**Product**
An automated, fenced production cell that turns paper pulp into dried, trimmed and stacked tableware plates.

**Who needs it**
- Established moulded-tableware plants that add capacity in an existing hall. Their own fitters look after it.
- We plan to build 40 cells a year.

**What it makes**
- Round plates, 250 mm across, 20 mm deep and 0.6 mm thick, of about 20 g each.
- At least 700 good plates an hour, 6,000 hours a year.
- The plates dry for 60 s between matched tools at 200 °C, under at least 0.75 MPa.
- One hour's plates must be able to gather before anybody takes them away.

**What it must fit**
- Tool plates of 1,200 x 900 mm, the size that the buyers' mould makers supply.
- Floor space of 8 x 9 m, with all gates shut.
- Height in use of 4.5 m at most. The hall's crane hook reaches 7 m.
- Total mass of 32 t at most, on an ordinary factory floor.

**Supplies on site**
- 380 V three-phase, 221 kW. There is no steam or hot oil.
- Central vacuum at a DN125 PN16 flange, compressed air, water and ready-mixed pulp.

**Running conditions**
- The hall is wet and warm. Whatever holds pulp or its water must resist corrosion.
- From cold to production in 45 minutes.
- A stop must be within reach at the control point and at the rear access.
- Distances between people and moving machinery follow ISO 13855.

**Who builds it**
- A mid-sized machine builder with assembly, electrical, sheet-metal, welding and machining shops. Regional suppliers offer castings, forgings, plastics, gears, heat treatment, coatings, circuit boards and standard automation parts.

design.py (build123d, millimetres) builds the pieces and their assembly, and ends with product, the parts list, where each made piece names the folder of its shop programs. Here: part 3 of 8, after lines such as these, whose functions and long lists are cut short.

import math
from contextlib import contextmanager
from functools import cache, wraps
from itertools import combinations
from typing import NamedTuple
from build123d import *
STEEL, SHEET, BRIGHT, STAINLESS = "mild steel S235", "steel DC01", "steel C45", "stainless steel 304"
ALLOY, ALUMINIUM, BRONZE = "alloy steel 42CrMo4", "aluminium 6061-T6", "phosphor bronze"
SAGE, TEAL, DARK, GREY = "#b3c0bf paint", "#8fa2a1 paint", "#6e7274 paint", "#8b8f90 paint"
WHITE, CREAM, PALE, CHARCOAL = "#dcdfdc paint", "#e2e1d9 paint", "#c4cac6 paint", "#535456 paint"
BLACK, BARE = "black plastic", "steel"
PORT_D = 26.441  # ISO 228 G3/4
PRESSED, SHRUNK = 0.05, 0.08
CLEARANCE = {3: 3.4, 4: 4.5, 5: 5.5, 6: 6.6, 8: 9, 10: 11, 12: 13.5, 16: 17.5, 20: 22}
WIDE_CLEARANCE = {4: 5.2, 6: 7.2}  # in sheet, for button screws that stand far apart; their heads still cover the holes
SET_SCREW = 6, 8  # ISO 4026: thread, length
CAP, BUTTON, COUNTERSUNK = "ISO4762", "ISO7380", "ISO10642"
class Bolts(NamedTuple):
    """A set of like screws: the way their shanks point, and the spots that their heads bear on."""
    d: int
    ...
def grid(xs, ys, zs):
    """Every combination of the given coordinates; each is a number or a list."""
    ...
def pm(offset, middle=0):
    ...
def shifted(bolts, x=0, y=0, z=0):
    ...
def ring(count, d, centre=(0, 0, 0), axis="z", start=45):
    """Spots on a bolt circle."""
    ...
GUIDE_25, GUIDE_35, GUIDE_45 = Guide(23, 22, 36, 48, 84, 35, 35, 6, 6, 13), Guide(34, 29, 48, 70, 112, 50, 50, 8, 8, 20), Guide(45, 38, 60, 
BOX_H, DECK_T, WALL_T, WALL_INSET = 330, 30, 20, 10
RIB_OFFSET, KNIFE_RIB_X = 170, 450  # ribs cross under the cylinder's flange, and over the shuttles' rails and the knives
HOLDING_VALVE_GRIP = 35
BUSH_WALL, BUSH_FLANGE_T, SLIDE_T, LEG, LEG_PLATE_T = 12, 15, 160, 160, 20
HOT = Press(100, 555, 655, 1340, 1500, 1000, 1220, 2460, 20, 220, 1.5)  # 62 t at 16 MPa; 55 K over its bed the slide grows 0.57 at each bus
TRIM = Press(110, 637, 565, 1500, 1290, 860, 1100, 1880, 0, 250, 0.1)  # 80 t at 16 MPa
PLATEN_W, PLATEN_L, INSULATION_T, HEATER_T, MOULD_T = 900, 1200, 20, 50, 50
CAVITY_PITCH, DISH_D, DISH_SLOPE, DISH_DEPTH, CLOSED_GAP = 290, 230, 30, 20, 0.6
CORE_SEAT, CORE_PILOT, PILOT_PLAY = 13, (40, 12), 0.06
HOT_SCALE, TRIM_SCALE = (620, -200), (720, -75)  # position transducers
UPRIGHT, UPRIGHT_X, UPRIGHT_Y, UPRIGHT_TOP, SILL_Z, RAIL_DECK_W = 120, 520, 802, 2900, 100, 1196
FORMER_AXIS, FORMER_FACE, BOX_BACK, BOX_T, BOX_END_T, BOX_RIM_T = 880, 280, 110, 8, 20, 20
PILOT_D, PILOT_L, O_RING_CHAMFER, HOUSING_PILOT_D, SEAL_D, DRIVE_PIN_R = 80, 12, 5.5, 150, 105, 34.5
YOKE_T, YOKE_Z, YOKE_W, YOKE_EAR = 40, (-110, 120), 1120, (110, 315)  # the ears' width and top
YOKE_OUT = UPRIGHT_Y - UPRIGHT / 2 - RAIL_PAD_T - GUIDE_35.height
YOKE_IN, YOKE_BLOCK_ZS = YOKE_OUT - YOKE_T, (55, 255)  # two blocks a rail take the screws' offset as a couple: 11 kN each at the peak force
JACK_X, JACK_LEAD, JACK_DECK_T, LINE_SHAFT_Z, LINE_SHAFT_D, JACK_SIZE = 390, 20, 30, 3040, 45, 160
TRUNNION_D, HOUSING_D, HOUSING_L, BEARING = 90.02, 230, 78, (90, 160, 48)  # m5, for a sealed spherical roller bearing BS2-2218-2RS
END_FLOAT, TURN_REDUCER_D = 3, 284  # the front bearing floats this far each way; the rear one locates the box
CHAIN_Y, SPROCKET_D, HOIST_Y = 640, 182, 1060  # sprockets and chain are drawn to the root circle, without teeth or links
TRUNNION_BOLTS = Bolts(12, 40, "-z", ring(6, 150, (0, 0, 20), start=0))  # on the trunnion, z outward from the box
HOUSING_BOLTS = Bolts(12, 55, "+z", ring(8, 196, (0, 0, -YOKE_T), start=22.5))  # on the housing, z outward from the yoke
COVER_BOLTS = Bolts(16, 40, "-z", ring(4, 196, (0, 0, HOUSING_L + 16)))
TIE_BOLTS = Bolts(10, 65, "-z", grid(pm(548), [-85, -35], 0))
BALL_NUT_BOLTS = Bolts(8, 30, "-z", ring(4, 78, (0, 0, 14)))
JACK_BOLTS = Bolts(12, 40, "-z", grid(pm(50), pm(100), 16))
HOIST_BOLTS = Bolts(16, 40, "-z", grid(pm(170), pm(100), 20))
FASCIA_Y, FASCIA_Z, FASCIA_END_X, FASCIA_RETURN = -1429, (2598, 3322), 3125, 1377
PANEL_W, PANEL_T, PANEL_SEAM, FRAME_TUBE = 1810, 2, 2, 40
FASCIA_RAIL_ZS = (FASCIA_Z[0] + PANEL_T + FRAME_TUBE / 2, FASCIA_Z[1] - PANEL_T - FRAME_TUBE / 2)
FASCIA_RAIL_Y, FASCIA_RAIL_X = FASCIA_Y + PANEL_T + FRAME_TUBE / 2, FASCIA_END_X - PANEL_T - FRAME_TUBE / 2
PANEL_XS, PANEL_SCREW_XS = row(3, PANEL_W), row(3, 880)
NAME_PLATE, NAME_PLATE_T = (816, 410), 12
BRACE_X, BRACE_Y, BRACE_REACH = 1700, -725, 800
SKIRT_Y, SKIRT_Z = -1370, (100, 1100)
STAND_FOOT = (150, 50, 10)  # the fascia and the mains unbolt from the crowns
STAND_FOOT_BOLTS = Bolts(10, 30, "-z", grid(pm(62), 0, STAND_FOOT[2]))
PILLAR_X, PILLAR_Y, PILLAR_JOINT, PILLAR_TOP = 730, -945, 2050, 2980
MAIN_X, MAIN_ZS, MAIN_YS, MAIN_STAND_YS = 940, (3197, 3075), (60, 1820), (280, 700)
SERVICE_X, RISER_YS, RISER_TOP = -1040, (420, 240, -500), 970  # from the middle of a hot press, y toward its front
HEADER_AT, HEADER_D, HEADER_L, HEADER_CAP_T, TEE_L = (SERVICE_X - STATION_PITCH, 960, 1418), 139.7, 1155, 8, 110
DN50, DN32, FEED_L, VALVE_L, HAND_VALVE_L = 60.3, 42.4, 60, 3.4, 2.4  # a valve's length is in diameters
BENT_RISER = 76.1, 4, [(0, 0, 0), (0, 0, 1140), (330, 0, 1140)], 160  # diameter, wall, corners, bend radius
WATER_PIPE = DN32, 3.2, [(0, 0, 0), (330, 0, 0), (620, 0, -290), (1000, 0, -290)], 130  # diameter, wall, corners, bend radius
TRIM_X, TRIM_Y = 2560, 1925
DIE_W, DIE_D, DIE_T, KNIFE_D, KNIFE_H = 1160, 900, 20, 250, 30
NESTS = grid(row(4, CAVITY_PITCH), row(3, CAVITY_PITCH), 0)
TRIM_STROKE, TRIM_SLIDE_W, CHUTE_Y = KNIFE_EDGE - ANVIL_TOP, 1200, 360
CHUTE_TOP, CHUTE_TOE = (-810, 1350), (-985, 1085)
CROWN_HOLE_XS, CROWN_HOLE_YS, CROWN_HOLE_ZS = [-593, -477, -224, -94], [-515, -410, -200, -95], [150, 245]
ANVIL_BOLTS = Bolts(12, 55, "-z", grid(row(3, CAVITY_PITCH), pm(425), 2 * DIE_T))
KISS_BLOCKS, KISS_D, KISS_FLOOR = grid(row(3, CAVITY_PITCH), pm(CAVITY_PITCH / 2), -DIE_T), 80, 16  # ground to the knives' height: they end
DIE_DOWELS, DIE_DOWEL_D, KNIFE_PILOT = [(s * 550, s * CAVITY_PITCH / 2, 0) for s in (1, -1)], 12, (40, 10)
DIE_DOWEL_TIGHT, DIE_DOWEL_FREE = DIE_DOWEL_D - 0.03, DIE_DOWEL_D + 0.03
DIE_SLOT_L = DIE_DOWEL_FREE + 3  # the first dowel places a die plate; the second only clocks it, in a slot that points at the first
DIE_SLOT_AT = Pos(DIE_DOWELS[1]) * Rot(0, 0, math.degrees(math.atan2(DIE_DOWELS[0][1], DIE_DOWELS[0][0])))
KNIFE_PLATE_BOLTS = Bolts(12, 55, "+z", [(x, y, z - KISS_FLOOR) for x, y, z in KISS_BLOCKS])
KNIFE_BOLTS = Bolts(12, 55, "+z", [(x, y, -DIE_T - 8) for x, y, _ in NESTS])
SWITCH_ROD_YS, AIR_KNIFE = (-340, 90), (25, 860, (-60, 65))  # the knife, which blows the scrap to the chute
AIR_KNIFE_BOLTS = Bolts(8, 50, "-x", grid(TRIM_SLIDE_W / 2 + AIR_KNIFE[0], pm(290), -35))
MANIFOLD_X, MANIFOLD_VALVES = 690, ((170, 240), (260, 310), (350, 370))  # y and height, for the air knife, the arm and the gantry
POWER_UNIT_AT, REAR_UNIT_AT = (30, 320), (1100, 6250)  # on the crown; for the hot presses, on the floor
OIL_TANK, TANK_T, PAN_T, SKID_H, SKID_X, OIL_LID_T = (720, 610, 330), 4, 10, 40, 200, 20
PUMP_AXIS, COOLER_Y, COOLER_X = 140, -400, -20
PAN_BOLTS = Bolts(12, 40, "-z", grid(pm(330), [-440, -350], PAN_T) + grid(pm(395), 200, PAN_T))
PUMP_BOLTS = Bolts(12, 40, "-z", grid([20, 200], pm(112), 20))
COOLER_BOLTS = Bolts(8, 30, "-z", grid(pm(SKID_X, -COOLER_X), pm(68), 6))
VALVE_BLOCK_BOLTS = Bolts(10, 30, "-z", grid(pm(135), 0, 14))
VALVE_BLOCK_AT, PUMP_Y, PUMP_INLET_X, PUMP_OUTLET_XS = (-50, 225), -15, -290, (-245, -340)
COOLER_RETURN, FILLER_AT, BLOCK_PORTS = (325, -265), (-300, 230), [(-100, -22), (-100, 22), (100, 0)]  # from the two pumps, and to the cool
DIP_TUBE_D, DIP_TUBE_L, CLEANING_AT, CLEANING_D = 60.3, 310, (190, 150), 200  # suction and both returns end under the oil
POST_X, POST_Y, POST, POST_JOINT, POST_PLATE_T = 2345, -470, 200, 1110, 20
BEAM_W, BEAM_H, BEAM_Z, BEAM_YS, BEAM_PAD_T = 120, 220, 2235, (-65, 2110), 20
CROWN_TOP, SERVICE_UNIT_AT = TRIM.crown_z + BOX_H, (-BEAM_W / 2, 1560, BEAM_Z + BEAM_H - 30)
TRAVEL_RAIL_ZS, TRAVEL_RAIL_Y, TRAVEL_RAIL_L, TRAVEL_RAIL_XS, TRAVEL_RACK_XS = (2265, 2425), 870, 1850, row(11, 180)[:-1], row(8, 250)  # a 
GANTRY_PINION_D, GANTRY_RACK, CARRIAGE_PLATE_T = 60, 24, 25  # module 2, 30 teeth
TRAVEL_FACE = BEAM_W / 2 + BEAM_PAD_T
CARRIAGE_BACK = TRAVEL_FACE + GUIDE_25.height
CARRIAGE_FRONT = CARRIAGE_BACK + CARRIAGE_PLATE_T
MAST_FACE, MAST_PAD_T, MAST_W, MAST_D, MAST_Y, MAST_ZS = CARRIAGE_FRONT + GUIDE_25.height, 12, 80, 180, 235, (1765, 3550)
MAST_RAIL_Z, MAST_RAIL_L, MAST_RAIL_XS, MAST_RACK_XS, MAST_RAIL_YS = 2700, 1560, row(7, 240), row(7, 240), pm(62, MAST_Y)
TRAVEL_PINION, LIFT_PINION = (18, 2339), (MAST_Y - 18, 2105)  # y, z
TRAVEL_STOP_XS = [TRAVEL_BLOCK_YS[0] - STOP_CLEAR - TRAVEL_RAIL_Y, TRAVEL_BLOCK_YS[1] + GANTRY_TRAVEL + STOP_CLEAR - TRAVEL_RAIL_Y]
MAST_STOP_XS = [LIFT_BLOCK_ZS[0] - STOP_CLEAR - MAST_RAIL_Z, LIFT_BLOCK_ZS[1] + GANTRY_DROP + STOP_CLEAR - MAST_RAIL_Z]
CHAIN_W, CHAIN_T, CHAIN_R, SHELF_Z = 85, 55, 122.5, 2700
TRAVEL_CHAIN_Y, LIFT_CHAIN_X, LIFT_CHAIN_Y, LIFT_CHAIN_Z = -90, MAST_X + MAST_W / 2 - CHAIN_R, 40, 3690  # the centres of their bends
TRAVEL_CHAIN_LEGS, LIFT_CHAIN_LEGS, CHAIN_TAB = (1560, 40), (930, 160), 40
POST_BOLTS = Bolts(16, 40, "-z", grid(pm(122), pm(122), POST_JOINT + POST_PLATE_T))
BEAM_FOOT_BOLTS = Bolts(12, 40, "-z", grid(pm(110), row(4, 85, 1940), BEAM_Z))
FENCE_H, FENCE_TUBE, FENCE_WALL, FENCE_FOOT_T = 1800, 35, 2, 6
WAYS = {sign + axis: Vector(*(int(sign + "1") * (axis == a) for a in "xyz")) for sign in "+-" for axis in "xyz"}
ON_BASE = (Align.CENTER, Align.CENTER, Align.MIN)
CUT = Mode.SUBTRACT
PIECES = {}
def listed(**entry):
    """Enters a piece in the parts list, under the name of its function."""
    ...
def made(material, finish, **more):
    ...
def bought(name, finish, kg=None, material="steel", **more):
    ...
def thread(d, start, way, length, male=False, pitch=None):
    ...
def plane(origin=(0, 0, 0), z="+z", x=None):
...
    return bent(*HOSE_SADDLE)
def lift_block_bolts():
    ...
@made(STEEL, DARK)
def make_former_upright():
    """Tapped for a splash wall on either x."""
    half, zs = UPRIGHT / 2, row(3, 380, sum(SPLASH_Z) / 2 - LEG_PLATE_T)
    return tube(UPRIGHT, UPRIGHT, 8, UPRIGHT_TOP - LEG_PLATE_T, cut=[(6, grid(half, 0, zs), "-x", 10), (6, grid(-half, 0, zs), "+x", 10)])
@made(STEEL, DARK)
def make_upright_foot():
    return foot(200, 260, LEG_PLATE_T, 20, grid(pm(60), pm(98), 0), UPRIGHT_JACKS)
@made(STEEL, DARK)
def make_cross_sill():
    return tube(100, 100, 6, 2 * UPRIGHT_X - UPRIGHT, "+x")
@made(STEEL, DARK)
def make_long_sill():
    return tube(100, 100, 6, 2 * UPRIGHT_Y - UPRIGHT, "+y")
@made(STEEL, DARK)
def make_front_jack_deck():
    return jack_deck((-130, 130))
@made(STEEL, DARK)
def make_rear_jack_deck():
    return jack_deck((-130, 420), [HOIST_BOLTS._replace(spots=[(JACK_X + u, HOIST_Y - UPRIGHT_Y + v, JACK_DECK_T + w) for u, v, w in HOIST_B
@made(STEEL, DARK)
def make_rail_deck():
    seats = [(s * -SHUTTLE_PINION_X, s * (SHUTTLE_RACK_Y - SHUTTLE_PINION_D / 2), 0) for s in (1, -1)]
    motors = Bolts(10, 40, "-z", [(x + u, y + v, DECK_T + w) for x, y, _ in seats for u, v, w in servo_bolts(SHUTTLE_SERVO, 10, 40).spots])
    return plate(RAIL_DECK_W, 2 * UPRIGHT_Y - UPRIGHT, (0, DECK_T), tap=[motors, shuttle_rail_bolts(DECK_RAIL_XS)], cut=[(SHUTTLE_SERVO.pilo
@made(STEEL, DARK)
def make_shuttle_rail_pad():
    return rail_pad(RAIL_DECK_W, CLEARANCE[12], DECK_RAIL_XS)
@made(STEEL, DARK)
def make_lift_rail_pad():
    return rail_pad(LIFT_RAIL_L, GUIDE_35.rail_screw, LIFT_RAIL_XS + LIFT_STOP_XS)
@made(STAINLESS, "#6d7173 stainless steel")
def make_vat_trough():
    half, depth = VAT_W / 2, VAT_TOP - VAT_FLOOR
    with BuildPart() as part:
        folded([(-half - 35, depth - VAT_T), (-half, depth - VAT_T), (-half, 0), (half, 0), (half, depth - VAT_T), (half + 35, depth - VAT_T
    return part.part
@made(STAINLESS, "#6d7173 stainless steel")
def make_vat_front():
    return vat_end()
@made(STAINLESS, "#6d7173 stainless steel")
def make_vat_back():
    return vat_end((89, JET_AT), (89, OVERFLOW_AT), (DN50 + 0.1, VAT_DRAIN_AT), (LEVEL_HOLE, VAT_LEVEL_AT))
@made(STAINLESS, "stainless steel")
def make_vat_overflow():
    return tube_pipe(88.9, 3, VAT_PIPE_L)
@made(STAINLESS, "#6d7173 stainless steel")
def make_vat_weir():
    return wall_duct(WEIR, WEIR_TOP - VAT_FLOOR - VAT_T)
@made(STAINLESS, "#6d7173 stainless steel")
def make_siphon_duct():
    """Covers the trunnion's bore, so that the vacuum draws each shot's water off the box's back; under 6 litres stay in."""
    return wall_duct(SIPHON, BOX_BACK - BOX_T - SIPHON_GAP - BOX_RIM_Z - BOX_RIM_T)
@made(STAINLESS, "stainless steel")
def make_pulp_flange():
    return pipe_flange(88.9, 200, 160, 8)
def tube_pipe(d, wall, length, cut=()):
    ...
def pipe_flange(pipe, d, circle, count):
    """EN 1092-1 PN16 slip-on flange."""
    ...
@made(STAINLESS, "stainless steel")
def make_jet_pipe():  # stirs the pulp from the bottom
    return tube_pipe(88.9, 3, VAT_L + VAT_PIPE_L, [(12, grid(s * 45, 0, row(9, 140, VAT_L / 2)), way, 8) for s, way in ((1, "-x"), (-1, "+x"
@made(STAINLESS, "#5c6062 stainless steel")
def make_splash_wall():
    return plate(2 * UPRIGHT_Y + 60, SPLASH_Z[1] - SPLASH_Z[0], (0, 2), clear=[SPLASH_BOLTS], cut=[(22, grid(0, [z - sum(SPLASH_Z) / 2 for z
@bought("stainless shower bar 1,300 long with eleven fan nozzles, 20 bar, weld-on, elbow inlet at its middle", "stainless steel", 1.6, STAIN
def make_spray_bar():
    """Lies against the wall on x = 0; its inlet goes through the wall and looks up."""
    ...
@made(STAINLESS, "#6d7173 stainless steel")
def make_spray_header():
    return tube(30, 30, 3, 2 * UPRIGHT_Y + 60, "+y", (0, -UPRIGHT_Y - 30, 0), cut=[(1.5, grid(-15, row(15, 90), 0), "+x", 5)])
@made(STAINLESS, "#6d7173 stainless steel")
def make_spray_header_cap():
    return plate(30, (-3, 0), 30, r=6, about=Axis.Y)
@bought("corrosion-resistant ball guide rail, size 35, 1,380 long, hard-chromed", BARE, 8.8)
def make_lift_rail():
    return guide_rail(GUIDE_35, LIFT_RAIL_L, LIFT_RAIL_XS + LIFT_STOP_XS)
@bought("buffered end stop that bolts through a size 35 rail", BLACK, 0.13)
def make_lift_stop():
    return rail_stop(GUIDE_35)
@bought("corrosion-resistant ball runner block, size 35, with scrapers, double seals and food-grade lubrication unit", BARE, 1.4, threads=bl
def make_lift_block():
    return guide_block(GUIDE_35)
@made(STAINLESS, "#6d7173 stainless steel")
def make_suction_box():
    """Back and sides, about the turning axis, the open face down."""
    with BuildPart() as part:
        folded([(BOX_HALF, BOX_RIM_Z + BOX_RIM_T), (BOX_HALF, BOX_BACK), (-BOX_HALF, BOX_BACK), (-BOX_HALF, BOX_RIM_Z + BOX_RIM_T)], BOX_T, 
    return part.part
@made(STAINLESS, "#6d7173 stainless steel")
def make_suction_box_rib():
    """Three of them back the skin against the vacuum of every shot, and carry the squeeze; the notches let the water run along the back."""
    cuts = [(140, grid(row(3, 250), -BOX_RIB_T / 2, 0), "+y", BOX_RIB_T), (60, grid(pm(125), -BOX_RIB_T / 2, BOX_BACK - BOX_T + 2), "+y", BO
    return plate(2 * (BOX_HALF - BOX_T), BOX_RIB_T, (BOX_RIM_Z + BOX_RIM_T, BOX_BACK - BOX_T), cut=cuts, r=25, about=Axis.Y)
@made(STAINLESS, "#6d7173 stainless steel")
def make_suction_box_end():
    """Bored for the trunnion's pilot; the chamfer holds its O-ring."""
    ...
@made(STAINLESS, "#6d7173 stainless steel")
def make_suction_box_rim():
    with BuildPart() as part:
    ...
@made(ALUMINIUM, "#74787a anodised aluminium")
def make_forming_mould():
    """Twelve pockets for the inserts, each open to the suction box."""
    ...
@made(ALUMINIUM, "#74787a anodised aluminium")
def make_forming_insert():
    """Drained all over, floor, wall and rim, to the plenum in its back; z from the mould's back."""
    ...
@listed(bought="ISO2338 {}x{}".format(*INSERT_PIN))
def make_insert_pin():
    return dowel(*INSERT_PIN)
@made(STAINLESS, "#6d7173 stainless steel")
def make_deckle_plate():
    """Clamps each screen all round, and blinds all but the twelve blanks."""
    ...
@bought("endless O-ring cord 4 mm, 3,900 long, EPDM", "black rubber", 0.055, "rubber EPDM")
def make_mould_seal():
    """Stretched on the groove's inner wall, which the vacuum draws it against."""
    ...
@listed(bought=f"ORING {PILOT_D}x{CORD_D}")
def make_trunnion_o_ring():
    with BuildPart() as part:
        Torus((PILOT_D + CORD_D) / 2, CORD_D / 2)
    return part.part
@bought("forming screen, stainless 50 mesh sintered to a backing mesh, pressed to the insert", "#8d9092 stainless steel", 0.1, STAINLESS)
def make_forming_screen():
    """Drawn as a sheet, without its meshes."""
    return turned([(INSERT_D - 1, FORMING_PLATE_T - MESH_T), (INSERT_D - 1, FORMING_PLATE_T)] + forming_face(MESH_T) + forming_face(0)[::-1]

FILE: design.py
def trunnion(bore, drive_end, end_float=0):
    """z runs outward from the box. The hollow one has a hole in its end for the union's drive pin."""
    seat, pilot = YOKE_OUT - PLATEN_L / 2 + HOUSING_L - BEARING[2] - 8 + end_float, PILOT_D - 0.05
    end = seat + BEARING[2] + drive_end
    with BuildPart() as part:
        revolved([(bore, -PILOT_L), (pilot - 2, -PILOT_L), (pilot, 1 - PILOT_L), (pilot, 0), (180, 0), (180, 20), (SEAL_D, 20), (SEAL_D, seat - 3), (SEAL_D - 2, seat), (TRUNNION_D, seat),
                  (TRUNNION_D, seat + BEARING[2] + 1), (80, seat + BEARING[2] + 6), (80, end - 1), (78, end), (bore, end)])
        cleared(TRUNNION_BOLTS)
        if bore:
            holes(4.2, [(DRIVE_PIN_R, 0, end)], "-z", 10)
    return part.part


@made(STAINLESS, "stainless steel")
def make_vacuum_trunnion():
    return trunnion(60, 70, END_FLOAT)


@made(STAINLESS, "stainless steel")
def make_drive_trunnion():
    return trunnion(0, 150)


@bought("sealed spherical roller bearing BS2-2218-2RS, 90 x 160 x 48", BARE, 1.8)
def make_trunnion_bearing_inner():
    return turned([(BEARING[0], 0), (112, 0), (112, 6), (134, 10), (134, BEARING[2] - 10), (112, BEARING[2] - 6), (112, BEARING[2]), (BEARING[0], BEARING[2])])


@bought("sealed spherical roller bearing BS2-2218-2RS, 90 x 160 x 48", BARE, 2)
def make_trunnion_bearing_outer():
    return turned([(112.2, 0), (BEARING[1], 0), (BEARING[1], BEARING[2]), (112.2, BEARING[2]), (112.2, BEARING[2] - 5.9), (134.2, BEARING[2] - 9.9), (134.2, 9.9), (112.2, 5.9)])


@bought("radial lip seal 105 x 130 x 12, FKM", "black rubber", 0.08, "rubber FKM")
def make_trunnion_seal():
    return turned([(SEAL_D + 2, 0), (130.3, 0), (130.3, 12), (122, 12), (122, 4), (111, 4), (109, 10), (SEAL_D - 1, 8)])


@made(BRIGHT, DARK)
def make_bearing_housing():
    seat, pilot = HOUSING_L - BEARING[2] - 8, HOUSING_PILOT_D - 0.05
    return turned([(130, -PILOT_L), (pilot - 2, -PILOT_L), (pilot, 1 - PILOT_L), (pilot, 0), (HOUSING_D, 0), (HOUSING_D, HOUSING_L - 1), (HOUSING_D - 2, HOUSING_L), (BEARING[1] + 2, HOUSING_L), (BEARING[1], HOUSING_L - 1), (BEARING[1], seat), (130, seat)],
                  tap=[HOUSING_BOLTS, COVER_BOLTS])


@made(STEEL, DARK)
def make_yoke_beam():
    """About the turning axis; z runs outward, y is up."""
    (low, high), (ear_w, ear_top), x = YOKE_Z, YOKE_EAR, YOKE_W / 2
    half = [(x, low), (x, ear_top), (x - ear_w, ear_top), (x - 2 * ear_w, high)]
    with BuildPart() as part:
        prism(half + [(-a, b) for a, b in reversed(half)], Plane.XY.offset(-YOKE_T), YOKE_T)
        holes(HOUSING_PILOT_D, [(0, 0, 0)], "-z", YOKE_T)
        cleared(HOUSING_BOLTS, TIE_BOLTS, lift_block_bolts())
    return part.part


@made(STEEL, DARK)
def make_yoke_tie():
    return plate(20, 2 * YOKE_IN, (-100, -20), tap=[Bolts(10, TIE_BOLTS.length, way, grid(0, s * YOKE_OUT, [-85, -35])) for s, way in ((1, "-y"), (-1, "+y"))])


@made(STEEL, DARK)
def make_nut_bracket():
    return plate(120, (YOKE_OUT - UPRIGHT_Y, 60), (-30, 0), tap=[BALL_NUT_BOLTS], cut=[(66, [(0, 0, 0)], "-z", 30)])


@made(STEEL, DARK)
def make_nut_gusset():
    with BuildPart() as part:
        prism([(0, 0), (150, 0), (150, -15), (15, -130), (0, -130)], plane((-6, 0, 0), "+x"), 12)
    return part.part


@bought("stainless ball screw 40 x 20 with flanged nut, double wipers and food-grade lubrication unit", BARE, 2)
def make_ball_nut():
    return turned([(40.1, -90), (63, -90), (63, 0), (93, 0), (93, 14), (40.1, 14)], clear=[BALL_NUT_BOLTS])


@bought("stainless ball screw 40 x 20 with flanged nut, double wipers and food-grade lubrication unit", "#7d8082 steel", 21)
def make_ball_screw():
    return turned([(0, FORMER_AXIS - 120), (40, FORMER_AXIS - 120), (40, UPRIGHT_TOP + JACK_DECK_T - 5), (32, UPRIGHT_TOP + JACK_DECK_T - 5), (32, LINE_SHAFT_Z - 50), (0, LINE_SHAFT_Z - 50)])


JACK_RISE = LINE_SHAFT_Z - UPRIGHT_TOP - JACK_DECK_T
JACK = "mitre gearbox 1:1 with thrust bearings, hollow shafts and shrink discs"


def jack_output(play, mode):
    revolved([(0, -5), (60 + play, -5), (60 + play, 20 - play), (90 + play, 20 - play), (90 + play, 35 + play), (60 + play, 35 + play), (60 + play, JACK_RISE - 60), (120 + play, JACK_RISE - 60),
              (72 + play, JACK_RISE - 36 + play), (0, JACK_RISE - 36 + play)], mode=mode)


def jack_input(play, mode):
    revolved([(0, -JACK_SIZE / 2 - 15), (62 + play, -JACK_SIZE / 2 - 15), (62 + play, -61 - play), (120 + play, -61 - play), (72 + play, -37 + play), (62 + play, -37 + play), (62 + play, JACK_SIZE / 2 + 15),
              (0, JACK_SIZE / 2 + 15)], (0, 0, JACK_RISE), "+y", mode)


@bought(JACK, DARK, 22, "cast iron")
def make_jack_case():
    with BuildPart() as part:
        block(JACK_SIZE - 20, 230, (0, 16), r=10)
        block(JACK_SIZE - 20, JACK_SIZE, (0, JACK_RISE + 75), r=20, about=Axis.Y)
        jack_output(0.2, CUT)
        jack_input(0.2, CUT)
        cleared(JACK_BOLTS)
    return part.part


@bought(JACK, BARE, 3)
def make_jack_output():
    with BuildPart() as part:
        jack_output(0, Mode.ADD)
        holes(32 - PRESSED, [(0, 0, -5)], "+z", JACK_RISE - 45)
    return part.part


@bought(JACK, BARE, 3)
def make_jack_input():
    with BuildPart() as part:
        jack_input(0, Mode.ADD)
        holes(LINE_SHAFT_D - PRESSED, [(0, -JACK_SIZE, JACK_RISE)], "+y", 2 * JACK_SIZE)
    return part.part


@made(BRIGHT, CREAM)
def make_line_shaft():
    return turned([(0, 0), (LINE_SHAFT_D, 0), (LINE_SHAFT_D, 2 * UPRIGHT_Y + 200), (0, 2 * UPRIGHT_Y + 200)])


@made(BRIGHT, CREAM)
def make_drive_shaft():
    return turned([(0, 0), (LINE_SHAFT_D, 0), (LINE_SHAFT_D, UPRIGHT_Y + HOIST_Y + 250), (0, UPRIGHT_Y + HOIST_Y + 250)])


@bought("sprocket 12B, 32 teeth, with taper bush", DARK, 3.5)
def make_sprocket():
    return turned([(LINE_SHAFT_D - PRESSED, -35), (100, -35), (100, -5.5), (SPROCKET_D, -5.5), (SPROCKET_D, 5.5), (LINE_SHAFT_D - PRESSED, 5.5)])


@bought("roller chain 12B, 114 links, with a connecting link", DARK, 2.6)
def make_cross_chain():
    with BuildPart() as part:
        with BuildSketch(plane((0, 11, 0), "-y")):
            SlotCenterToCenter(2 * JACK_X, SPROCKET_D + 32)
            SlotCenterToCenter(2 * JACK_X, SPROCKET_D + 0.1, mode=CUT)
        extrude(amount=22)
    return part.part


HOIST = "servo gearmotor 11 kW, bevel gearbox 2.5:1, brake, absolute encoder, hollow shaft with shrink disc"


def hoist_hub(play, mode):
    revolved([(0, -145), (80 + play, -145), (80 + play, -30 - play), (180 + play, -30 - play), (180 + play, 30 + play), (80 + play, 30 + play), (80 + play, 145), (0, 145)], (0, 0, JACK_RISE), "+y", mode)


@bought(HOIST, DARK, 165, "cast iron")
def make_hoist_gearmotor():
    with BuildPart() as part:
        block(390, 250, (0, 20), r=12)
        prism([(-140, 0), (140, 0), (140, 300), (-60, 300), (-140, 230), (-260, 230), (-260, 60), (-140, 60)], plane((0, 80, 0), "-y"), 160, r=12)
        rod(200, (0, -110, JACK_RISE + 5), "+y", 220)
        induction_motor(230, (-260, 0, 145), "-x", 560, "+z")
        lifting_eyes((40, 0, 300), (-540, 0, 254))
        hoist_hub(0.2, CUT)
        cleared(HOIST_BOLTS)
        holes(30, [Vector(s) for s in HOIST_BOLTS.spots], "+z", 300)
    return part.part


@bought(HOIST, BARE, 15)
def make_hoist_hub():
    with BuildPart() as part:
        hoist_hub(0, Mode.ADD)
        holes(LINE_SHAFT_D - PRESSED, [(0, -150, JACK_RISE)], "+y", 300)
        chamfer(part.edges().filter_by(GeomType.CIRCLE).group_by(SortBy.RADIUS)[0], 1)
    return part.part


TURN_DRIVE = "servo motor 4 kW with brake and absolute encoder, on a 100:1 cycloidal reducer, 284 across, 3,100 Nm, with hollow shaft and shrink disc"
UNION = "rotary union DN50 for vacuum, water and air, with 3 mm of end float each way"


def end_cover(d, length, end_float=0):
    """Closes a bearing housing; its spigot holds the outer ring, or leaves it that float."""
    revolved([(0, HOUSING_L - 8 + end_float), (BEARING[1] - 0.1, HOUSING_L - 8 + end_float), (BEARING[1] - 0.1, HOUSING_L), (HOUSING_D, HOUSING_L), (HOUSING_D, HOUSING_L + 16), (d, HOUSING_L + 16), (d, HOUSING_L + length), (0, HOUSING_L + length)])
    holes(135, [(0, 0, HOUSING_L - 8)], "+z", 4 + end_float)
    cleared(COVER_BOLTS)


def cover_hub(length, play, mode, end_float=0):
    start, axial = HOUSING_L - 8 + end_float, play + end_float
    revolved([(0, start), (108 + play, start), (108 + play, start + 25 - axial), (132 + play, start + 25 - axial), (132 + play, start + length + axial), (0, start + length + axial)], mode=mode)


def hub_on_trunnion(length, depth):
    with BuildPart() as part:
        cover_hub(length, 0, Mode.ADD)
        holes(80 - SHRUNK, [(0, 0, HOUSING_L - 8)], "+z", depth)
        holes(92, [(0, 0, HOUSING_L - 8)], "+z", 8)
    return part.part


@bought(TURN_DRIVE, CHARCOAL, 92, "cast iron")
def make_turn_drive():
    with BuildPart() as part:
        end_cover(170, 190)
        revolved([(0, 45), (TURN_REDUCER_D - 20, 45), (TURN_REDUCER_D, 55), (TURN_REDUCER_D, 170), (TURN_REDUCER_D - 40, 190), (0, 190)], (0, 0, HOUSING_L))
        servo_motor(180, HOUSING_L + 190, 280)
        cover_hub(165, 0.2, CUT)
        holes(28, COVER_BOLTS.spots, "+z", 500)
    return part.part


@bought(UNION, DARK, 9, STAINLESS)
def make_rotary_union():
    with BuildPart() as part:
        end_cover(150, 90, 2 * END_FLOAT)
        rod(76, (0, 0, HOUSING_L + 90), "+z", 50)
        cover_hub(80, 0.2, CUT, END_FLOAT)
        holes(60, [(0, 0, HOUSING_L)], "+z", 140)
    return part.part


@bought(TURN_DRIVE, BARE, 12)
def make_turn_drive_hub():
    return hub_on_trunnion(165, 152)


@bought(UNION, BARE, 3, STAINLESS)
def make_rotary_union_rotor():
    """Butts on the trunnion's end, which its drive pin enters."""
    end = HOUSING_L + 62
    with BuildPart() as part:
        add(hub_on_trunnion(80, 70))
        holes(60, [(0, 0, end)], "+z", 10)
        rod(4, (DRIVE_PIN_R, 0, end), "-z", 8)
    return part.part


# ================================================================ Cladding and pipework
def panel_bolts(y, zs, xs=(0,)):
    return Bolts(4, 8, "+y", grid([x + u for x in xs for u in PANEL_SCREW_XS], y, list(zs)), BUTTON)


def corner_bolts(side=1):
    return [Bolts(4, 8, "+y", grid(side * (FASCIA_END_X - 200), FASCIA_Y, list(FASCIA_RAIL_ZS)), BUTTON),
            Bolts(4, 8, "-x" if side > 0 else "+x", grid(side * FASCIA_END_X, FASCIA_Y + FASCIA_RETURN - 60, list(FASCIA_RAIL_ZS)), BUTTON)]


NAME_PLATE_BOLTS = Bolts(6, 20, "+y", grid(pm(NAME_PLATE[0] / 2 - 25), FASCIA_Y - NAME_PLATE_T, pm(NAME_PLATE[1] / 2 - 25, sum(FASCIA_Z) / 2)), BUTTON)


def clad_panel(height, *cut):
    """Its face on y = 0, its edges folded over the rails behind."""
    with BuildPart() as part:
        folded([(30, height / 2), (0, height / 2), (0, -height / 2), (30, -height / 2)], PANEL_T, plane(((PANEL_SEAM - PANEL_W) / 2, 0, 0), "+x"), PANEL_W - PANEL_SEAM)
        holes(WIDE_CLEARANCE[4], panel_bolts(0, pm(height / 2 - PANEL_T - FRAME_TUBE / 2)).spots, "+y", PANEL_T)
        for hole in cut:
            holes(*hole)
    return part.part


@made(SHEET, SAGE)
def make_fascia_panel():
    return clad_panel(FASCIA_Z[1] - FASCIA_Z[0])


@made(SHEET, SAGE)
def make_middle_fascia_panel():
    return clad_panel(FASCIA_Z[1] - FASCIA_Z[0], (6.6, [(x, 0, z - sum(FASCIA_Z) / 2) for x, _, z in NAME_PLATE_BOLTS.spots], "+y", PANEL_T))


@made(SHEET, SAGE)
def make_skirt_panel():
    return clad_panel(SKIRT_Z[1] - SKIRT_Z[0])


@made("aluminium 5052-H32", SAGE)
def make_name_plate():
    return plate(NAME_PLATE[0], (-NAME_PLATE_T, 0), NAME_PLATE[1], cut=[(6.6, [(x, 0, z - sum(FASCIA_Z) / 2) for x, _, z in NAME_PLATE_BOLTS.spots], "-y", NAME_PLATE_T)], r=4, about=Axis.Y)


@made(SHEET, SAGE)
def make_fascia_corner():
    """About its corner, at half height."""
    height, front = FASCIA_Z[1] - FASCIA_Z[0], FASCIA_END_X - 1.5 * PANEL_W - PANEL_SEAM / 2
    with BuildPart() as part:
        folded([(-front, 0), (0, 0), (0, FASCIA_RETURN)], PANEL_T, Plane.XY.offset(-height / 2), height)
        cleared(*[b._replace(spots=[(x - FASCIA_END_X, y - FASCIA_Y, z - sum(FASCIA_Z) / 2) for x, y, z in b.spots]) for b in corner_bolts()])
    return part.part


def frame_tube(length, way="+z", start=0, cut=()):
    return tube(FRAME_TUBE, FRAME_TUBE, 4, length, way, tuple(WAYS[way] * start), cut=cut)


@made(STEEL, DARK)
def make_panel_rail():
    return frame_tube(3 * PANEL_W, "+x", -1.5 * PANEL_W, [(4, grid([x + u for x in PANEL_XS for u in PANEL_SCREW_XS], -FRAME_TUBE / 2, 0), "+y", 5)])


@made(STEEL, DARK)
def make_fascia_corner_rail():
    return frame_tube(FASCIA_RAIL_X + FRAME_TUBE / 2 - 4 - 1.5 * PANEL_W, "+x", 1.5 * PANEL_W, [(4, [(FASCIA_END_X - 200, -FRAME_TUBE / 2, 0)], "+y", 5)])


@made(STEEL, DARK)
def make_fascia_end_rail():
    return frame_tube(FASCIA_RETURN - FRAME_TUBE - PANEL_T, "+y", cut=[(4, [(-FRAME_TUBE / 2, FASCIA_RETURN - 60 - FRAME_TUBE - PANEL_T, 0)], "+x", FRAME_TUBE)])


@made(STEEL, DARK)
def make_fascia_stud():
    return frame_tube(FASCIA_RAIL_ZS[1] - FASCIA_RAIL_ZS[0] - FRAME_TUBE)


@made(STEEL, DARK)
def make_brace_mast():
    return frame_tube(FASCIA_RAIL_ZS[1] + FRAME_TUBE / 2 - HOT.crown_z - BOX_H - STAND_FOOT[2])


@made(STEEL, DARK)
def make_upper_outrigger():
    return frame_tube(BRACE_Y - FASCIA_RAIL_Y - FRAME_TUBE, "+y")


@made(STEEL, DARK)
def make_lower_outrigger():
    return frame_tube(WALL_INSET - HOT.deck_d / 2 - STAND_FOOT[2] - FASCIA_RAIL_Y - FRAME_TUBE / 2, "+y")


@made(STEEL, DARK)
def make_pillar_stay():
    return frame_tube(PILLAR_Y - 60 - FASCIA_RAIL_Y - FRAME_TUBE / 2, "+y")


@made(STEEL, DARK)
def make_fascia_brace():
    """Lies flat, from the outrigger's root to the upper rail."""
    reach = BRACE_Y - FASCIA_RAIL_Y - FRAME_TUBE / 2
    with BuildPart() as part:
        prism([(0, reach), (0, reach - 65), (BRACE_REACH - 80, 0), (BRACE_REACH, 0)], Plane.XY.offset(-6), 12)
    return part.part


@made(STEEL, DARK)
def make_skirt_post():
    return frame_tube(SKIRT_Z[1] - FENCE_FOOT_T - 5)


@made(STEEL, DARK)
def make_pillar_pipe():
    return tube_pipe(101.6, 4, PILLAR_JOINT - 10)


@made(STEEL, DARK)
def make_pillar_flange():
    return plate(150, 150, (0, 20), cut=[(90, [(0, 0, 0)], "+z", 20)], r=10)


@made(STEEL, DARK)
def make_pillar_head():
    return tube(120, 120, 5, PILLAR_TOP - PILLAR_JOINT - 20)


@made(STAINLESS, "stainless steel")
def make_vacuum_main():
    return tube_pipe(DN50, 3.2, MAIN_YS[1] - MAIN_YS[0])


@made(STEEL, CREAM)
def make_air_main():
    return tube_pipe(DN32, 3.2, MAIN_YS[1] - MAIN_YS[0])


@made(STEEL, DARK)
def make_main_stand():
    return plate(100, 10, (STAND_FOOT[2], MAIN_ZS[0] + 70 - HOT.crown_z - BOX_H), cut=[(d + 0.1, [(0, -5, z - HOT.crown_z - BOX_H)], "+y", 10) for d, z in zip((DN50, DN32), MAIN_ZS)])


@made(STEEL, DARK)
def make_stand_foot():
    return plate(*STAND_FOOT[:2], (0, STAND_FOOT[2]), clear=[STAND_FOOT_BOLTS], r=5)


def pipe_union(d):
    with BuildPart() as part:
        revolved([(0, 0), (d + 12, 0), (d + 12, 70), (0, 70)])
        hexagon(d + 26, (0, 0, 18), "+z", 36)
        holes(d - 6, [(0, 0, 0)], "+z", 70)
    return part.part


def actuator_at(d):
    return Pos(0, 0, 1.3 * d) * Rot(0, 50, 0)


def angle_seat_valve(d):
    """Butt-weld ends along z; its air actuator leans toward +x."""
    with BuildPart() as part:
        rod(d + 14, (0, 0, 0), "+z", VALVE_L * d)
        rods(d + 28, [(0, 0, 0), (0, 0, (VALVE_L - 0.4) * d)], "+z", 0.4 * d)
        with Locations(actuator_at(d)):
            Cylinder(0.42 * d, 1.8 * d, align=ON_BASE)
            with Locations((0, 0, 1.8 * d)):
                Cylinder(0.7 * d, 1.2 * d, align=ON_BASE)
        holes(d - 6, [(0, 0, 0)], "+z", VALVE_L * d)
    return part.part


def hand_valve(d, wheel):
    """Butt-weld ends along z, the spindle along +x."""
    with BuildPart() as part:
        rod(d + 16, (0, 0, 0), "+z", HAND_VALVE_L * d)
        revolved([(0, 0), (d, 0), (d, d), (0.4 * d, 1.4 * d), (12, 1.4 * d), (12, 2.6 * d), (wheel, 2.6 * d), (wheel, 2.6 * d + 12), (0, 2.6 * d + 12)], (0, 0, 1.2 * d), "+x")
        holes(0.3 * wheel, ring(4, 0.55 * wheel, (2.6 * d, 0, 1.2 * d), "x"), "+x", 12)
        holes(d - 6, [(0, 0, 0)], "+z", HAND_VALVE_L * d)
    return part.part


@bought("weld-on stainless pipe union DN50", "stainless steel", 1, STAINLESS)
def make_vacuum_union():
    return pipe_union(DN50)


@bought("weld-on pipe union DN32", GREY, 0.6, STEEL)
def make_air_union():
    return pipe_union(DN32)


@bought("angle seat valve DN50, air operated, 24 V pilot", CREAM, 4, STAINLESS)
def make_vacuum_valve():
    return angle_seat_valve(DN50)


@bought("regulating angle seat valve DN32, 0.5 bar out, air operated, 24 V pilot", CREAM, 2.5, STAINLESS)
def make_air_valve():
    return angle_seat_valve(DN32)


@bought("angle seat valve DN32, 25 bar, air operated, 24 V pilot", CREAM, 2.5, STAINLESS)
def make_wash_valve():
    return angle_seat_valve(DN32)


@bought("butt-weld reducing tee DN50 x DN32", CREAM, 0.7, STAINLESS)
def make_blow_off_tee():
    with BuildPart() as part:
        for less, mode in ((0, Mode.ADD), (6, CUT)):
            rod(DN50 - less, (-TEE_L / 2, 0, 0), "+x", TEE_L, mode)
            rod(DN32 - less, (0, 0, 0), "-z", TEE_L / 2, mode)
    return part.part


@bought("globe valve DN32 with handwheel", CREAM, 2.5, STEEL)
def make_water_valve():
    return hand_valve(DN32, 90)


@made(STAINLESS, "stainless steel")
def make_pipe_foot():
    """Under the risers, the vacuum's water passes through it."""
    return plate(160, 160, (0, 10), cut=[(CLEARANCE[12], grid(pm(60), pm(60), 0), "+z", 10), (DN50 - 7, [(0, 0, 0)], "+z", 10)], r=5)


@made(STAINLESS, "stainless steel")
def make_riser():
    return tube_pipe(DN50, 3.2, RISER_TOP - 10)


@made(STAINLESS, "stainless steel")
def make_header_cap():
    return plate(138, 138, (0, HEADER_CAP_T), cut=[(DN50 - 6, [(0, 0, 0)], "+z", HEADER_CAP_T)], r=65)


@made(STAINLESS, "stainless steel")
def make_header_flange():
    return pipe_flange(HEADER_D, 250, 210, 8)


@made(STEEL, DARK)
def make_header_stand():
    return tube(60, 60, 4, HEADER_AT[2] - HEADER_D / 2 - 10)


@made(STAINLESS, "stainless steel")
def make_bent_riser():
    return bent(*BENT_RISER)


@made(STEEL, CREAM)
def make_water_pipe():
    return bent(*WATER_PIPE)


@made(STAINLESS, "stainless steel")
def make_vacuum_header():
    return tube_pipe(HEADER_D, 4, HEADER_L - 5)


# ================================================================ Trimming press
def spare_holes(xs):
    return [(12, grid(xs, 0, CROWN_HOLE_ZS), "+y", WALL_T)]


@made(STEEL, DARK)
def make_trim_bed_deck():
    return bed_deck(TRIM, TRIM_SCALE, (20.1, grid(TRIM_SCALE[0], list(SWITCH_ROD_YS), 0), "+z", DECK_T))


@made(STEEL, DARK)
def make_trim_bed_long_wall():
    return box_wall(long_wall_l(TRIM))


@made(STEEL, DARK)
def make_trim_cross_wall():
    return box_wall(cross_wall_l(TRIM))


@made(STEEL, DARK)
def make_trim_crown_rib():
    """Over the knives no field of the floor is wider than a knife."""
    return box_rib(outer_rib_l(TRIM, KNIFE_RIB_X))


@made(STEEL, SAGE)
def make_trim_crown_floor():
    return deck(TRIM, [KNIFE_PLATE_BOLTS, KNIFE_BOLTS], [(DIE_DOWEL_TIGHT, DIE_DOWELS, "+z", DECK_T)])


@made(STEEL, SAGE)
def make_trim_crown_long_wall():
    return box_wall(long_wall_l(TRIM), cut=spare_holes(CROWN_HOLE_XS))


@made(STEEL, SAGE)
def make_trim_crown_side_wall():
    return box_wall(cross_wall_l(TRIM), cut=spare_holes(CROWN_HOLE_YS))

@made(STEEL, SAGE)
def make_trim_crown_roof():
    return deck(TRIM, [shifted(PAN_BOLTS, *POWER_UNIT_AT, DECK_T), shifted(BEAM_FOOT_BOLTS, POST_X - TRIM_X, POST_Y - TRIM_Y, DECK_T - TRIM.crown_z - BOX_H)])


@made(STEEL, DARK)
def make_trim_press_leg():
    return tube(LEG, LEG, 8, TRIM.bed_top - BOX_H - LEG_PLATE_T)


@made(BRIGHT, "chrome", threads=column_threads(TRIM))
def make_trim_column():
    return column(TRIM)


@made(BRONZE, "#77746c bronze")
def make_trim_guide_bush():
    return guide_bush(TRIM)


@bought("hydraulic cylinder 250/160 x 580, 21 MPa", DARK, 200, threads=threads_for(CAP_BOLTS, HOLDING_VALVE_GRIP))
def make_trim_cylinder_barrel():
    return cylinder_barrel(TRIM)


@bought("hydraulic cylinder 250/160 x 580, 21 MPa", "chrome", 170, threads=threads_for(ram_bolts(TRIM.slide_z - TRIM.bed_top), SLIDE_T))
def make_trim_cylinder_ram():
    return cylinder_ram(TRIM)


@made(STEEL, "zinc steel")
def make_switch_rod():
    return turned([(0, -DECK_T), (20, -DECK_T), (20, TRIM.crown_z - TRIM.bed_top - 10), (0, TRIM.crown_z - TRIM.bed_top - 10)])


@made(STEEL, "#6f7072 paint")
def make_trim_slide():
    with BuildPart() as part:
        with BuildSketch():
            Rectangle(TRIM_SLIDE_W, DIE_D + 40)
            for x, y, _ in columns(TRIM):
                SlotCenterPoint((0.85 * x, 0.85 * y), (x, y), 200)
        extrude(amount=SLIDE_T)
        slide_holes(part, TRIM, shifted(ANVIL_BOLTS, z=SLIDE_T), shifted(AIR_KNIFE_BOLTS, z=SLIDE_T))
        holes(DIE_DOWEL_TIGHT, [(x, y, SLIDE_T) for x, y, _ in DIE_DOWELS], "-z", DIE_T + 4)
    return part.part


def die_plate(z, bolts, d, spots):
    """From z upward, with holes of d at the spots, and a hole and a slot for the two dowels."""
    with BuildPart() as part:
        with BuildSketch(Plane.XY.offset(z)):
            RectangleRounded(DIE_W, DIE_D, 20)
            with Locations(*spots):
                Circle(d / 2, mode=CUT)
            with Locations(DIE_DOWELS[0]):
                Circle(DIE_DOWEL_FREE / 2, mode=CUT)
            with Locations(DIE_SLOT_AT):
                SlotOverall(DIE_SLOT_L, DIE_DOWEL_FREE, mode=CUT)
        extrude(amount=DIE_T)
        cleared(bolts)
    return part.part


@made(STEEL, "#6f7072 paint")
def make_die_bolster():
    return die_plate(0, ANVIL_BOLTS, 30, ring(4, 140))


@made("wear steel 450 HB", "#77787a phosphated steel")
def make_anvil_plate():
    return die_plate(DIE_T, ANVIL_BOLTS, DISH_D + 2, NESTS)


@made(STEEL, DARK)
def make_knife_plate():
    return die_plate(-DIE_T, KNIFE_PLATE_BOLTS, KNIFE_PILOT[0], NESTS)


@made("tool steel O1", BARE)
def make_ring_knife():
    """A cup with a bevelled rim that cuts the plate's edge against the anvil, centred by its spigot."""
    d, length, bore = KNIFE_PILOT[0] - PILOT_PLAY, KNIFE_PILOT[1], CLEARANCE[12]
    return turned([(bore, -length), (d - 2, -length), (d, 1 - length), (d, 0), (KNIFE_D + 2, 0), (KNIFE_D + 2, KNIFE_H - 2), (KNIFE_D + 0.6, KNIFE_H), (KNIFE_D, KNIFE_H),
                   (KNIFE_D - 12, KNIFE_H - 12), (KNIFE_D - 12, 10), (KNIFE_D - 16, 8), (bore, 8)])


@made("tool steel O1", BARE)
def make_kiss_block():
    bore = CLEARANCE[12]
    return turned([(bore, 0), (KISS_D, 0), (KISS_D, KNIFE_H - 1), (KISS_D - 2, KNIFE_H), (50, KNIFE_H), (50, KISS_FLOOR + 1), (48, KISS_FLOOR), (bore, KISS_FLOOR)])


@listed(bought=f"ISO2338 {DIE_DOWEL_D}x{3 * DIE_T}")
def make_die_dowel():
    return dowel(DIE_DOWEL_D, 3 * DIE_T)


@made(STEEL, DARK)
def make_chute_cheek():
    edge = -TRIM_SLIDE_W / 2
    with BuildPart() as part:
        prism([(edge, TRIM.slide_z + 10), (edge, TRIM.slide_z + 150), (-740, TRIM.slide_z + 150), CHUTE_TOP, CHUTE_TOE, (-940, 1005), (-760, TRIM.slide_z + 10)], plane((0, 4, 0), "-y"), 8)
    return part.part


CHUTE_SLOPE = math.degrees(math.atan2(CHUTE_TOP[1] - CHUTE_TOE[1], CHUTE_TOP[0] - CHUTE_TOE[0]))


@made(STEEL, DARK)
def make_scrap_chute():
    """A hood that turns the blown scrap down to the floor; along x from its toe, with a raised edge at each side."""
    with BuildPart() as part:
        folded([(-CHUTE_Y - 35, 45), (-CHUTE_Y - 35, 0), (CHUTE_Y + 35, 0), (CHUTE_Y + 35, 45)], 3, plane((0, 0, 0), "+x"), round(math.dist(CHUTE_TOP, CHUTE_TOE)))
    return part.part


@bought("steel air knife 860 long, 6 bar", DARK, 16, STEEL)
def make_air_knife():
    """On the side of the slide, about its top face; the slit lies just over the anvil."""
    (thick, length, zs), side = AIR_KNIFE, TRIM_SLIDE_W / 2
    with BuildPart() as part:
        block((side, side + thick), length, (0, zs[1]), r=3, about=Axis.Y)
        block((side, side + thick), length - 100, (zs[0], 5))
        holes(16, [(side + thick / 2, length / 2, 45)], "-y", length - 10)
        block((side, side + 8), length - 40, (45, 46), CUT)
        cleared(AIR_KNIFE_BOLTS)
    return part.part


@bought("inductive limit switch M18, 8 mm, 24 V, in its clamp for a 20 mm rod", BLACK, 0.2, ALUMINIUM, threads=[thread(6, (18, 0, 0), "-x", 8)])
def make_limit_switch():
    """Senses the air knife's back, 4 mm off."""
    with BuildPart() as part:
        block((-30, 18), 36, 30, r=4)
        rod(18, (0, 0, 0), "-x", TRIM_SCALE[0] - TRIM_SLIDE_W / 2 - AIR_KNIFE[0] - 4)
        holes(20.1, [(0, 0, -15)], "+z", 30)
        holes(6, [(18, 0, 0)], "-x", 10)
    return part.part


@listed(bought=f"ISO4026 M{SET_SCREW[0]}x{SET_SCREW[1]}")
def make_set_screw():
    d, length = SET_SCREW
    return turned([(0, -length), (d - 2, -length), (d, 1 - length), (d, 0), (0, 0)])


# ================================================================ Hydraulic power unit
@made(STEEL, CHARCOAL)
def make_drip_pan():
    return plate(830, (-490, 310), (0, PAN_T), clear=[PAN_BOLTS], r=15)


@made(STEEL, CHARCOAL)
def make_skid():
    return plate(50, (-485, 295), SKID_H, cut=[(8, grid(0, pm(68, COOLER_Y), SKID_H / 2), "-z", 27)])


@made(STEEL, WHITE)
def make_dip_tube():
    return tube_pipe(DIP_TUBE_D, 3.2, DIP_TUBE_L)


@made(STEEL, WHITE)
def make_oil_tank_end():
    return plate((0, TANK_T), OIL_TANK[1] + 12, (0, OIL_TANK[2]))


@made(STEEL, WHITE)
def make_oil_tank_lid():
    ports = [(PORT_D, [(*COOLER_RETURN, 0), (*FILLER_AT, 0)], "-z", OIL_LID_T), (DIP_TUBE_D + 0.1, [(PUMP_INLET_X, PUMP_Y, 0), (*VALVE_BLOCK_AT, 0)], "-z", OIL_LID_T)]
    return plate(OIL_TANK[0] + 60, OIL_TANK[1] + 50, (-OIL_LID_T, 0), tap=[shifted(PUMP_BOLTS, y=PUMP_Y), shifted(VALVE_BLOCK_BOLTS, *VALVE_BLOCK_AT)], cut=ports, r=25)


@bought("filler with breather filter and dipstick G3/4", WHITE, 0.25, STEEL, threads=[thread(PORT_D, (0, 0, 0), "-z", 18, male=True)])
def make_oil_filler():
    return turned([(18, -18), (PORT_D, -18), (PORT_D, 0), (40, 0), (40, 15), (60, 20), (60, 52), (0, 56), (0, 50), (54, 48), (54, 24), (18, 18)])


@bought("weld-on tank cleaning port 200 with gasketed cover and drain cock", WHITE, 4.5, STEEL)
def make_cleaning_port():
    with BuildPart() as part:
        revolved([(CLEANING_D, 0), (250, 0), (250, 18), (30, 22), (30, 32), (0, 32), (0, 12), (CLEANING_D, 12)])
        rod(26, (0, 85, 12), "+z", 30)
    return part.part


@made(STEEL, WHITE)
def make_oil_tank():
    w, d, h = OIL_TANK
    with BuildPart() as part:
        folded([(-d / 2, h), (-d / 2, 0), (d / 2, 0), (d / 2, h)], TANK_T, plane((-w / 2, 0, 0), "+x"), w)
        holes(CLEANING_D, [(CLEANING_AT[0], d / 2, CLEANING_AT[1])], "-y", TANK_T)
    return part.part


@made(STEEL, WHITE)
def make_lifting_hook():
    with BuildPart() as part:
        prism([(0, 0), (0, 90), (55, 90), (55, 15), (35, 15), (35, 55), (15, 55), (15, 0)], plane((0, 6, 0), "-y"), 12, r=5)
    return part.part


@bought("servo pump motor 7.5 kW, 48 Nm, to 2,200 rpm, foot and flange mounted", "#6c6d70 paint", 58)
def make_pump_motor():
    with BuildPart() as part:
        induction_motor(240, (-85, 0, PUMP_AXIS + 6), "+x", 440, "-y")
        lifting_eyes((120, 0, PUMP_AXIS + 119))
        block((-10, 230), 256, (0, 20), r=8)
        block((0, 220), 130, (0, 60))
        cleared(PUMP_BOLTS)
        holes(22, PUMP_BOLTS.spots, "+z", 300)
        holes(10, ring(4, 250, (-85, 0, PUMP_AXIS + 6), "x"), "+x", 22)
    return part.part


PUMP_FLANGE_BOLTS = Bolts(10, 30, "+x", ring(4, 250, (-97, 0, PUMP_AXIS + 6), "x"))

PIECES["Pump motor"]["threads"] = [thread(10, (x + 12, y, z), "+x", 22) for x, y, z in PUMP_FLANGE_BOLTS.spots]


@bought("double internal gear pump 50 + 16 cm3, 21 MPa, with bell housing and coupling", WHITE, 24, "cast iron")
def make_oil_pump():
    """Both halves move the ram at 2.5 MPa and 30 Nm; the small one alone presses, at 16 MPa and 45 Nm."""
    axis = (-85, 0, PUMP_AXIS + 6)
    with BuildPart() as part:
        revolved([(0, 0), (284, 0), (284, 12), (205, 12), (180, 125), (120, 125), (120, 150), (170, 150), (170, 165), (150, 165), (150, 275), (120, 290), (0, 290)], axis, "-x")
        holes(60, [(-150, -110, axis[2] + 45)], "+y", 70)
        block((-320, -260), (-100, 100), pm(35, axis[2]), r=8, about=Axis.Y)
        rods(34, grid(PUMP_OUTLET_XS, 0, axis[2]), "+z", 105)
        rod(DIP_TUBE_D, (PUMP_INLET_X, 0, axis[2]), "-z", 95)
        cleared(PUMP_FLANGE_BOLTS)
    return part.part


@bought("air-blast oil cooler with fan 380 V 120 W", WHITE, 19, ALUMINIUM, threads=[thread(PORT_D, (x, 0, 430), "-z", 25) for x in pm(200)])
def make_oil_cooler():
    fan = (-15, -55, 222)
    with BuildPart() as part:
        block(465, 110, (20, 430), r=6, about=Axis.Y)
        for x in pm(SKID_X, -COOLER_X):
            block(pm(25, x), 165, (0, 6))
            block(pm(12, x), 100, (0, 20))
        revolved([(340, 0), (356, 0), (356, 60), (340, 60)], fan, "-y")
        revolved([(0, 0), (340, 0), (340, 42), (0, 50)], fan, "-y")
        with Locations(at((fan[0], -110, fan[2]), "-y")), PolarLocations(0, 3, angular_range=180):
            Box(350, 6, 20)
        block(pm(50, fan[0]), (-165, -100), pm(52, fan[2]), r=18, about=Axis.Y)
        holes(PORT_D, grid(pm(200), 0, 430), "-z", 25)
        cleared(COOLER_BOLTS)
    return part.part


@bought("press valve block: two proportional valves with regeneration, unloading, counterbalance, relief and dump valves, pressure sensors, 24 V", "#6c6d70 paint", 26)
def make_valve_block():
    with BuildPart() as part:
        block(300, 70, (0, 14))
        block(240, 90, (0, 110))
        rods(34, [(x, y, 110) for x, y in BLOCK_PORTS], "+z", 30)
        for x in pm(38):
            block(pm(24, x), 70, (110, 160))
            rod(40, (x, -65, 135), "+y", 130)
        cleared(VALVE_BLOCK_BOLTS)
    return part.part


@bought("air manifold G3/4 with ball valve and three solenoid valves, on weld-on brackets", "#6c6d70 paint", 5, STEEL)
def make_air_manifold():
    with BuildPart() as part:
        rod(27, (0, -360, 85), "+y", 760)
        rods(44, grid(0, [-360, -220, -60, 120, 360], 85), "+y", 40)
        for y in (-300, 60):
            block(50, pm(6, y), (0, 85))
        block((-10, 50), (90, 280), (0, 62))
        block(14, (-215, -190), (85, 150))
        for y, h in MANIFOLD_VALVES:
            rod(22, (0, y, 60), "+z", h - 60)
            block(44, pm(24, y), (h - 70, h))
    return part.part


# ================================================================ Stacking gantry
def travel_rail_places():
    return [at((TRAVEL_FACE, TRAVEL_RAIL_Y, z), "+x", "+y") for z in TRAVEL_RAIL_ZS]


def mast_rail_places():
    return [at((MAST_FACE, y, MAST_RAIL_Z), "-x", "+z") for y in MAST_RAIL_YS]


def mast_stops():
    """Rail and place: the lower stop passes clear of the pinion, the upper one of the carriage's screw heads."""
    return zip(mast_rail_places()[::-1], MAST_STOP_XS)


TRAVEL_RACK_AT = at((TRAVEL_FACE, TRAVEL_RAIL_Y, TRAVEL_PINION[1] + GANTRY_PINION_D / 2), "+x", "+y")
MAST_RACK_AT = at((MAST_FACE, LIFT_PINION[0] + GANTRY_PINION_D / 2, MAST_RAIL_Z), "-x", "+z")
TRAVEL_SERVO_AT, LIFT_SERVO_AT = at((CARRIAGE_FRONT, *TRAVEL_PINION), "+x"), at((CARRIAGE_BACK, *LIFT_PINION), "-x")


TRAVEL_CHAIN_AT, LIFT_CHAIN_AT = at((0, TRAVEL_CHAIN_Y, SHELF_Z - CHAIN_R), "+z", "+y"), at((LIFT_CHAIN_X, LIFT_CHAIN_Y, LIFT_CHAIN_Z), "+x", "-z")


def chain_bolts(legs, moving):
    """From outside, through 6 mm of steel into a chain's end bracket."""
    return Bolts(6, 12, "-z" if moving else "+z", grid(legs[moving] + 22, pm(30), CHAIN_R + 6 if moving else -CHAIN_R - 6), BUTTON)


def chain_threads(legs, moving):
    bolts = chain_bolts(legs, moving)
    return [thread(6, Vector(spot) + WAYS[bolts.way] * 6, bolts.way, 6) for spot in bolts.spots]


CHAIN_ANCHOR_BOLTS = Bolts(6, 12, "-z", grid(pm(30), TRAVEL_CHAIN_Y + TRAVEL_CHAIN_LEGS[0] + 22, BEAM_Z + BEAM_H + 6), BUTTON)


def placed(bolts, places, way):
    """Screws that are given on a piece, where that piece stands."""
    return bolts._replace(way=way, spots=[tuple((place * Pos(spot)).position) for place in places for spot in bolts.spots])


CHAIN_BOLTS = {"shelf": placed(chain_bolts(TRAVEL_CHAIN_LEGS, True), [TRAVEL_CHAIN_AT], "-z"), "upstand": placed(chain_bolts(LIFT_CHAIN_LEGS, False), [LIFT_CHAIN_AT], "+x"),
               "hanger": placed(chain_bolts(LIFT_CHAIN_LEGS, True), [LIFT_CHAIN_AT], "-x")}


def rack_bolts(xs):
    return Bolts(6, 25, "-z", grid(xs, 0.55 * GANTRY_RACK, GANTRY_RACK - 7))


@made(STEEL, TEAL)
def make_post_base():
    return foot(340, 340, POST_PLATE_T, 20, grid(pm(135), pm(135), 0))


@made(STEEL, "#7d8889 paint")
def make_lower_post():
    return tube(POST, POST, 6, POST_JOINT - 2 * POST_PLATE_T)


@made(STEEL, TEAL)
def make_upper_post():
    return tube(POST, POST, 6, CROWN_TOP - POST_JOINT - 2 * POST_PLATE_T)


@made(STEEL, TEAL)
def make_lower_post_flange():
    return plate(290, 290, (-POST_PLATE_T, 0), tap=[shifted(POST_BOLTS, z=-POST_JOINT)], cut=[(120, [(0, 0, 0)], "-z", POST_PLATE_T)], r=10)


@made(STEEL, TEAL)
def make_upper_post_flange():
    return plate(290, 290, (0, POST_PLATE_T), clear=[shifted(POST_BOLTS, z=-POST_JOINT)], cut=[(120, [(0, 0, 0)], "+z", POST_PLATE_T)], r=10)


@made(STEEL, TEAL)
def make_post_cap():
    return plate(POST, POST, (-POST_PLATE_T, 0), r=12)


@made(STEEL, TEAL)
def make_beam_seat():
    return plate(90, (-55, 85), (0, BEAM_Z - CROWN_TOP))


@made(STEEL, TEAL)
def make_beam_foot():
    return plate(280, (1780, 2100), (CROWN_TOP, BEAM_Z), clear=[BEAM_FOOT_BOLTS], r=10)


@made(STEEL, TEAL)
def make_gantry_beam():
    return tube(BEAM_W, BEAM_H, 6, BEAM_YS[1] - BEAM_YS[0], "+y", (0, BEAM_YS[0], 0), cut=[(80, [(-BEAM_W / 2, 265, 12)], "+x", 8), (6, [(x, y, BEAM_H / 2) for x, y, _ in CHAIN_ANCHOR_BOLTS.spots], "-z", 8)])


@made(STEEL, TEAL)
def make_beam_cap():
    return plate(BEAM_W - 6, (0, 5), BEAM_H - 6, r=9, about=Axis.Y)


@made(STEEL, TEAL)
def make_beam_pad():
    return plate((BEAM_W / 2, TRAVEL_FACE), pm(TRAVEL_RAIL_L / 2, TRAVEL_RAIL_Y), (BEAM_Z + 14, BEAM_Z + BEAM_H - 14),
                 tap=[placed(rail_bolts(GUIDE_25, 25, TRAVEL_RAIL_XS), travel_rail_places(), "-x"), placed(stop_bolts(GUIDE_25, TRAVEL_STOP_XS), travel_rail_places(), "-x"),
                      placed(rack_bolts(TRAVEL_RACK_XS), [TRAVEL_RACK_AT], "-x")])


@bought("ball guide rail, size 25, 1,850 long", "#9aabaa steel", 6)
def make_travel_rail():
    return guide_rail(GUIDE_25, TRAVEL_RAIL_L, TRAVEL_RAIL_XS + TRAVEL_STOP_XS)


@bought("ball guide rail, size 25, 1,560 long", "#9aabaa steel", 5)
def make_mast_rail():
    return guide_rail(GUIDE_25, MAST_RAIL_L, MAST_RAIL_XS + MAST_STOP_XS)


@bought("ball runner block, size 25", "#9aabaa steel", 0.5, threads=block_threads(GUIDE_25))
def make_gantry_block():
    return guide_block(GUIDE_25)
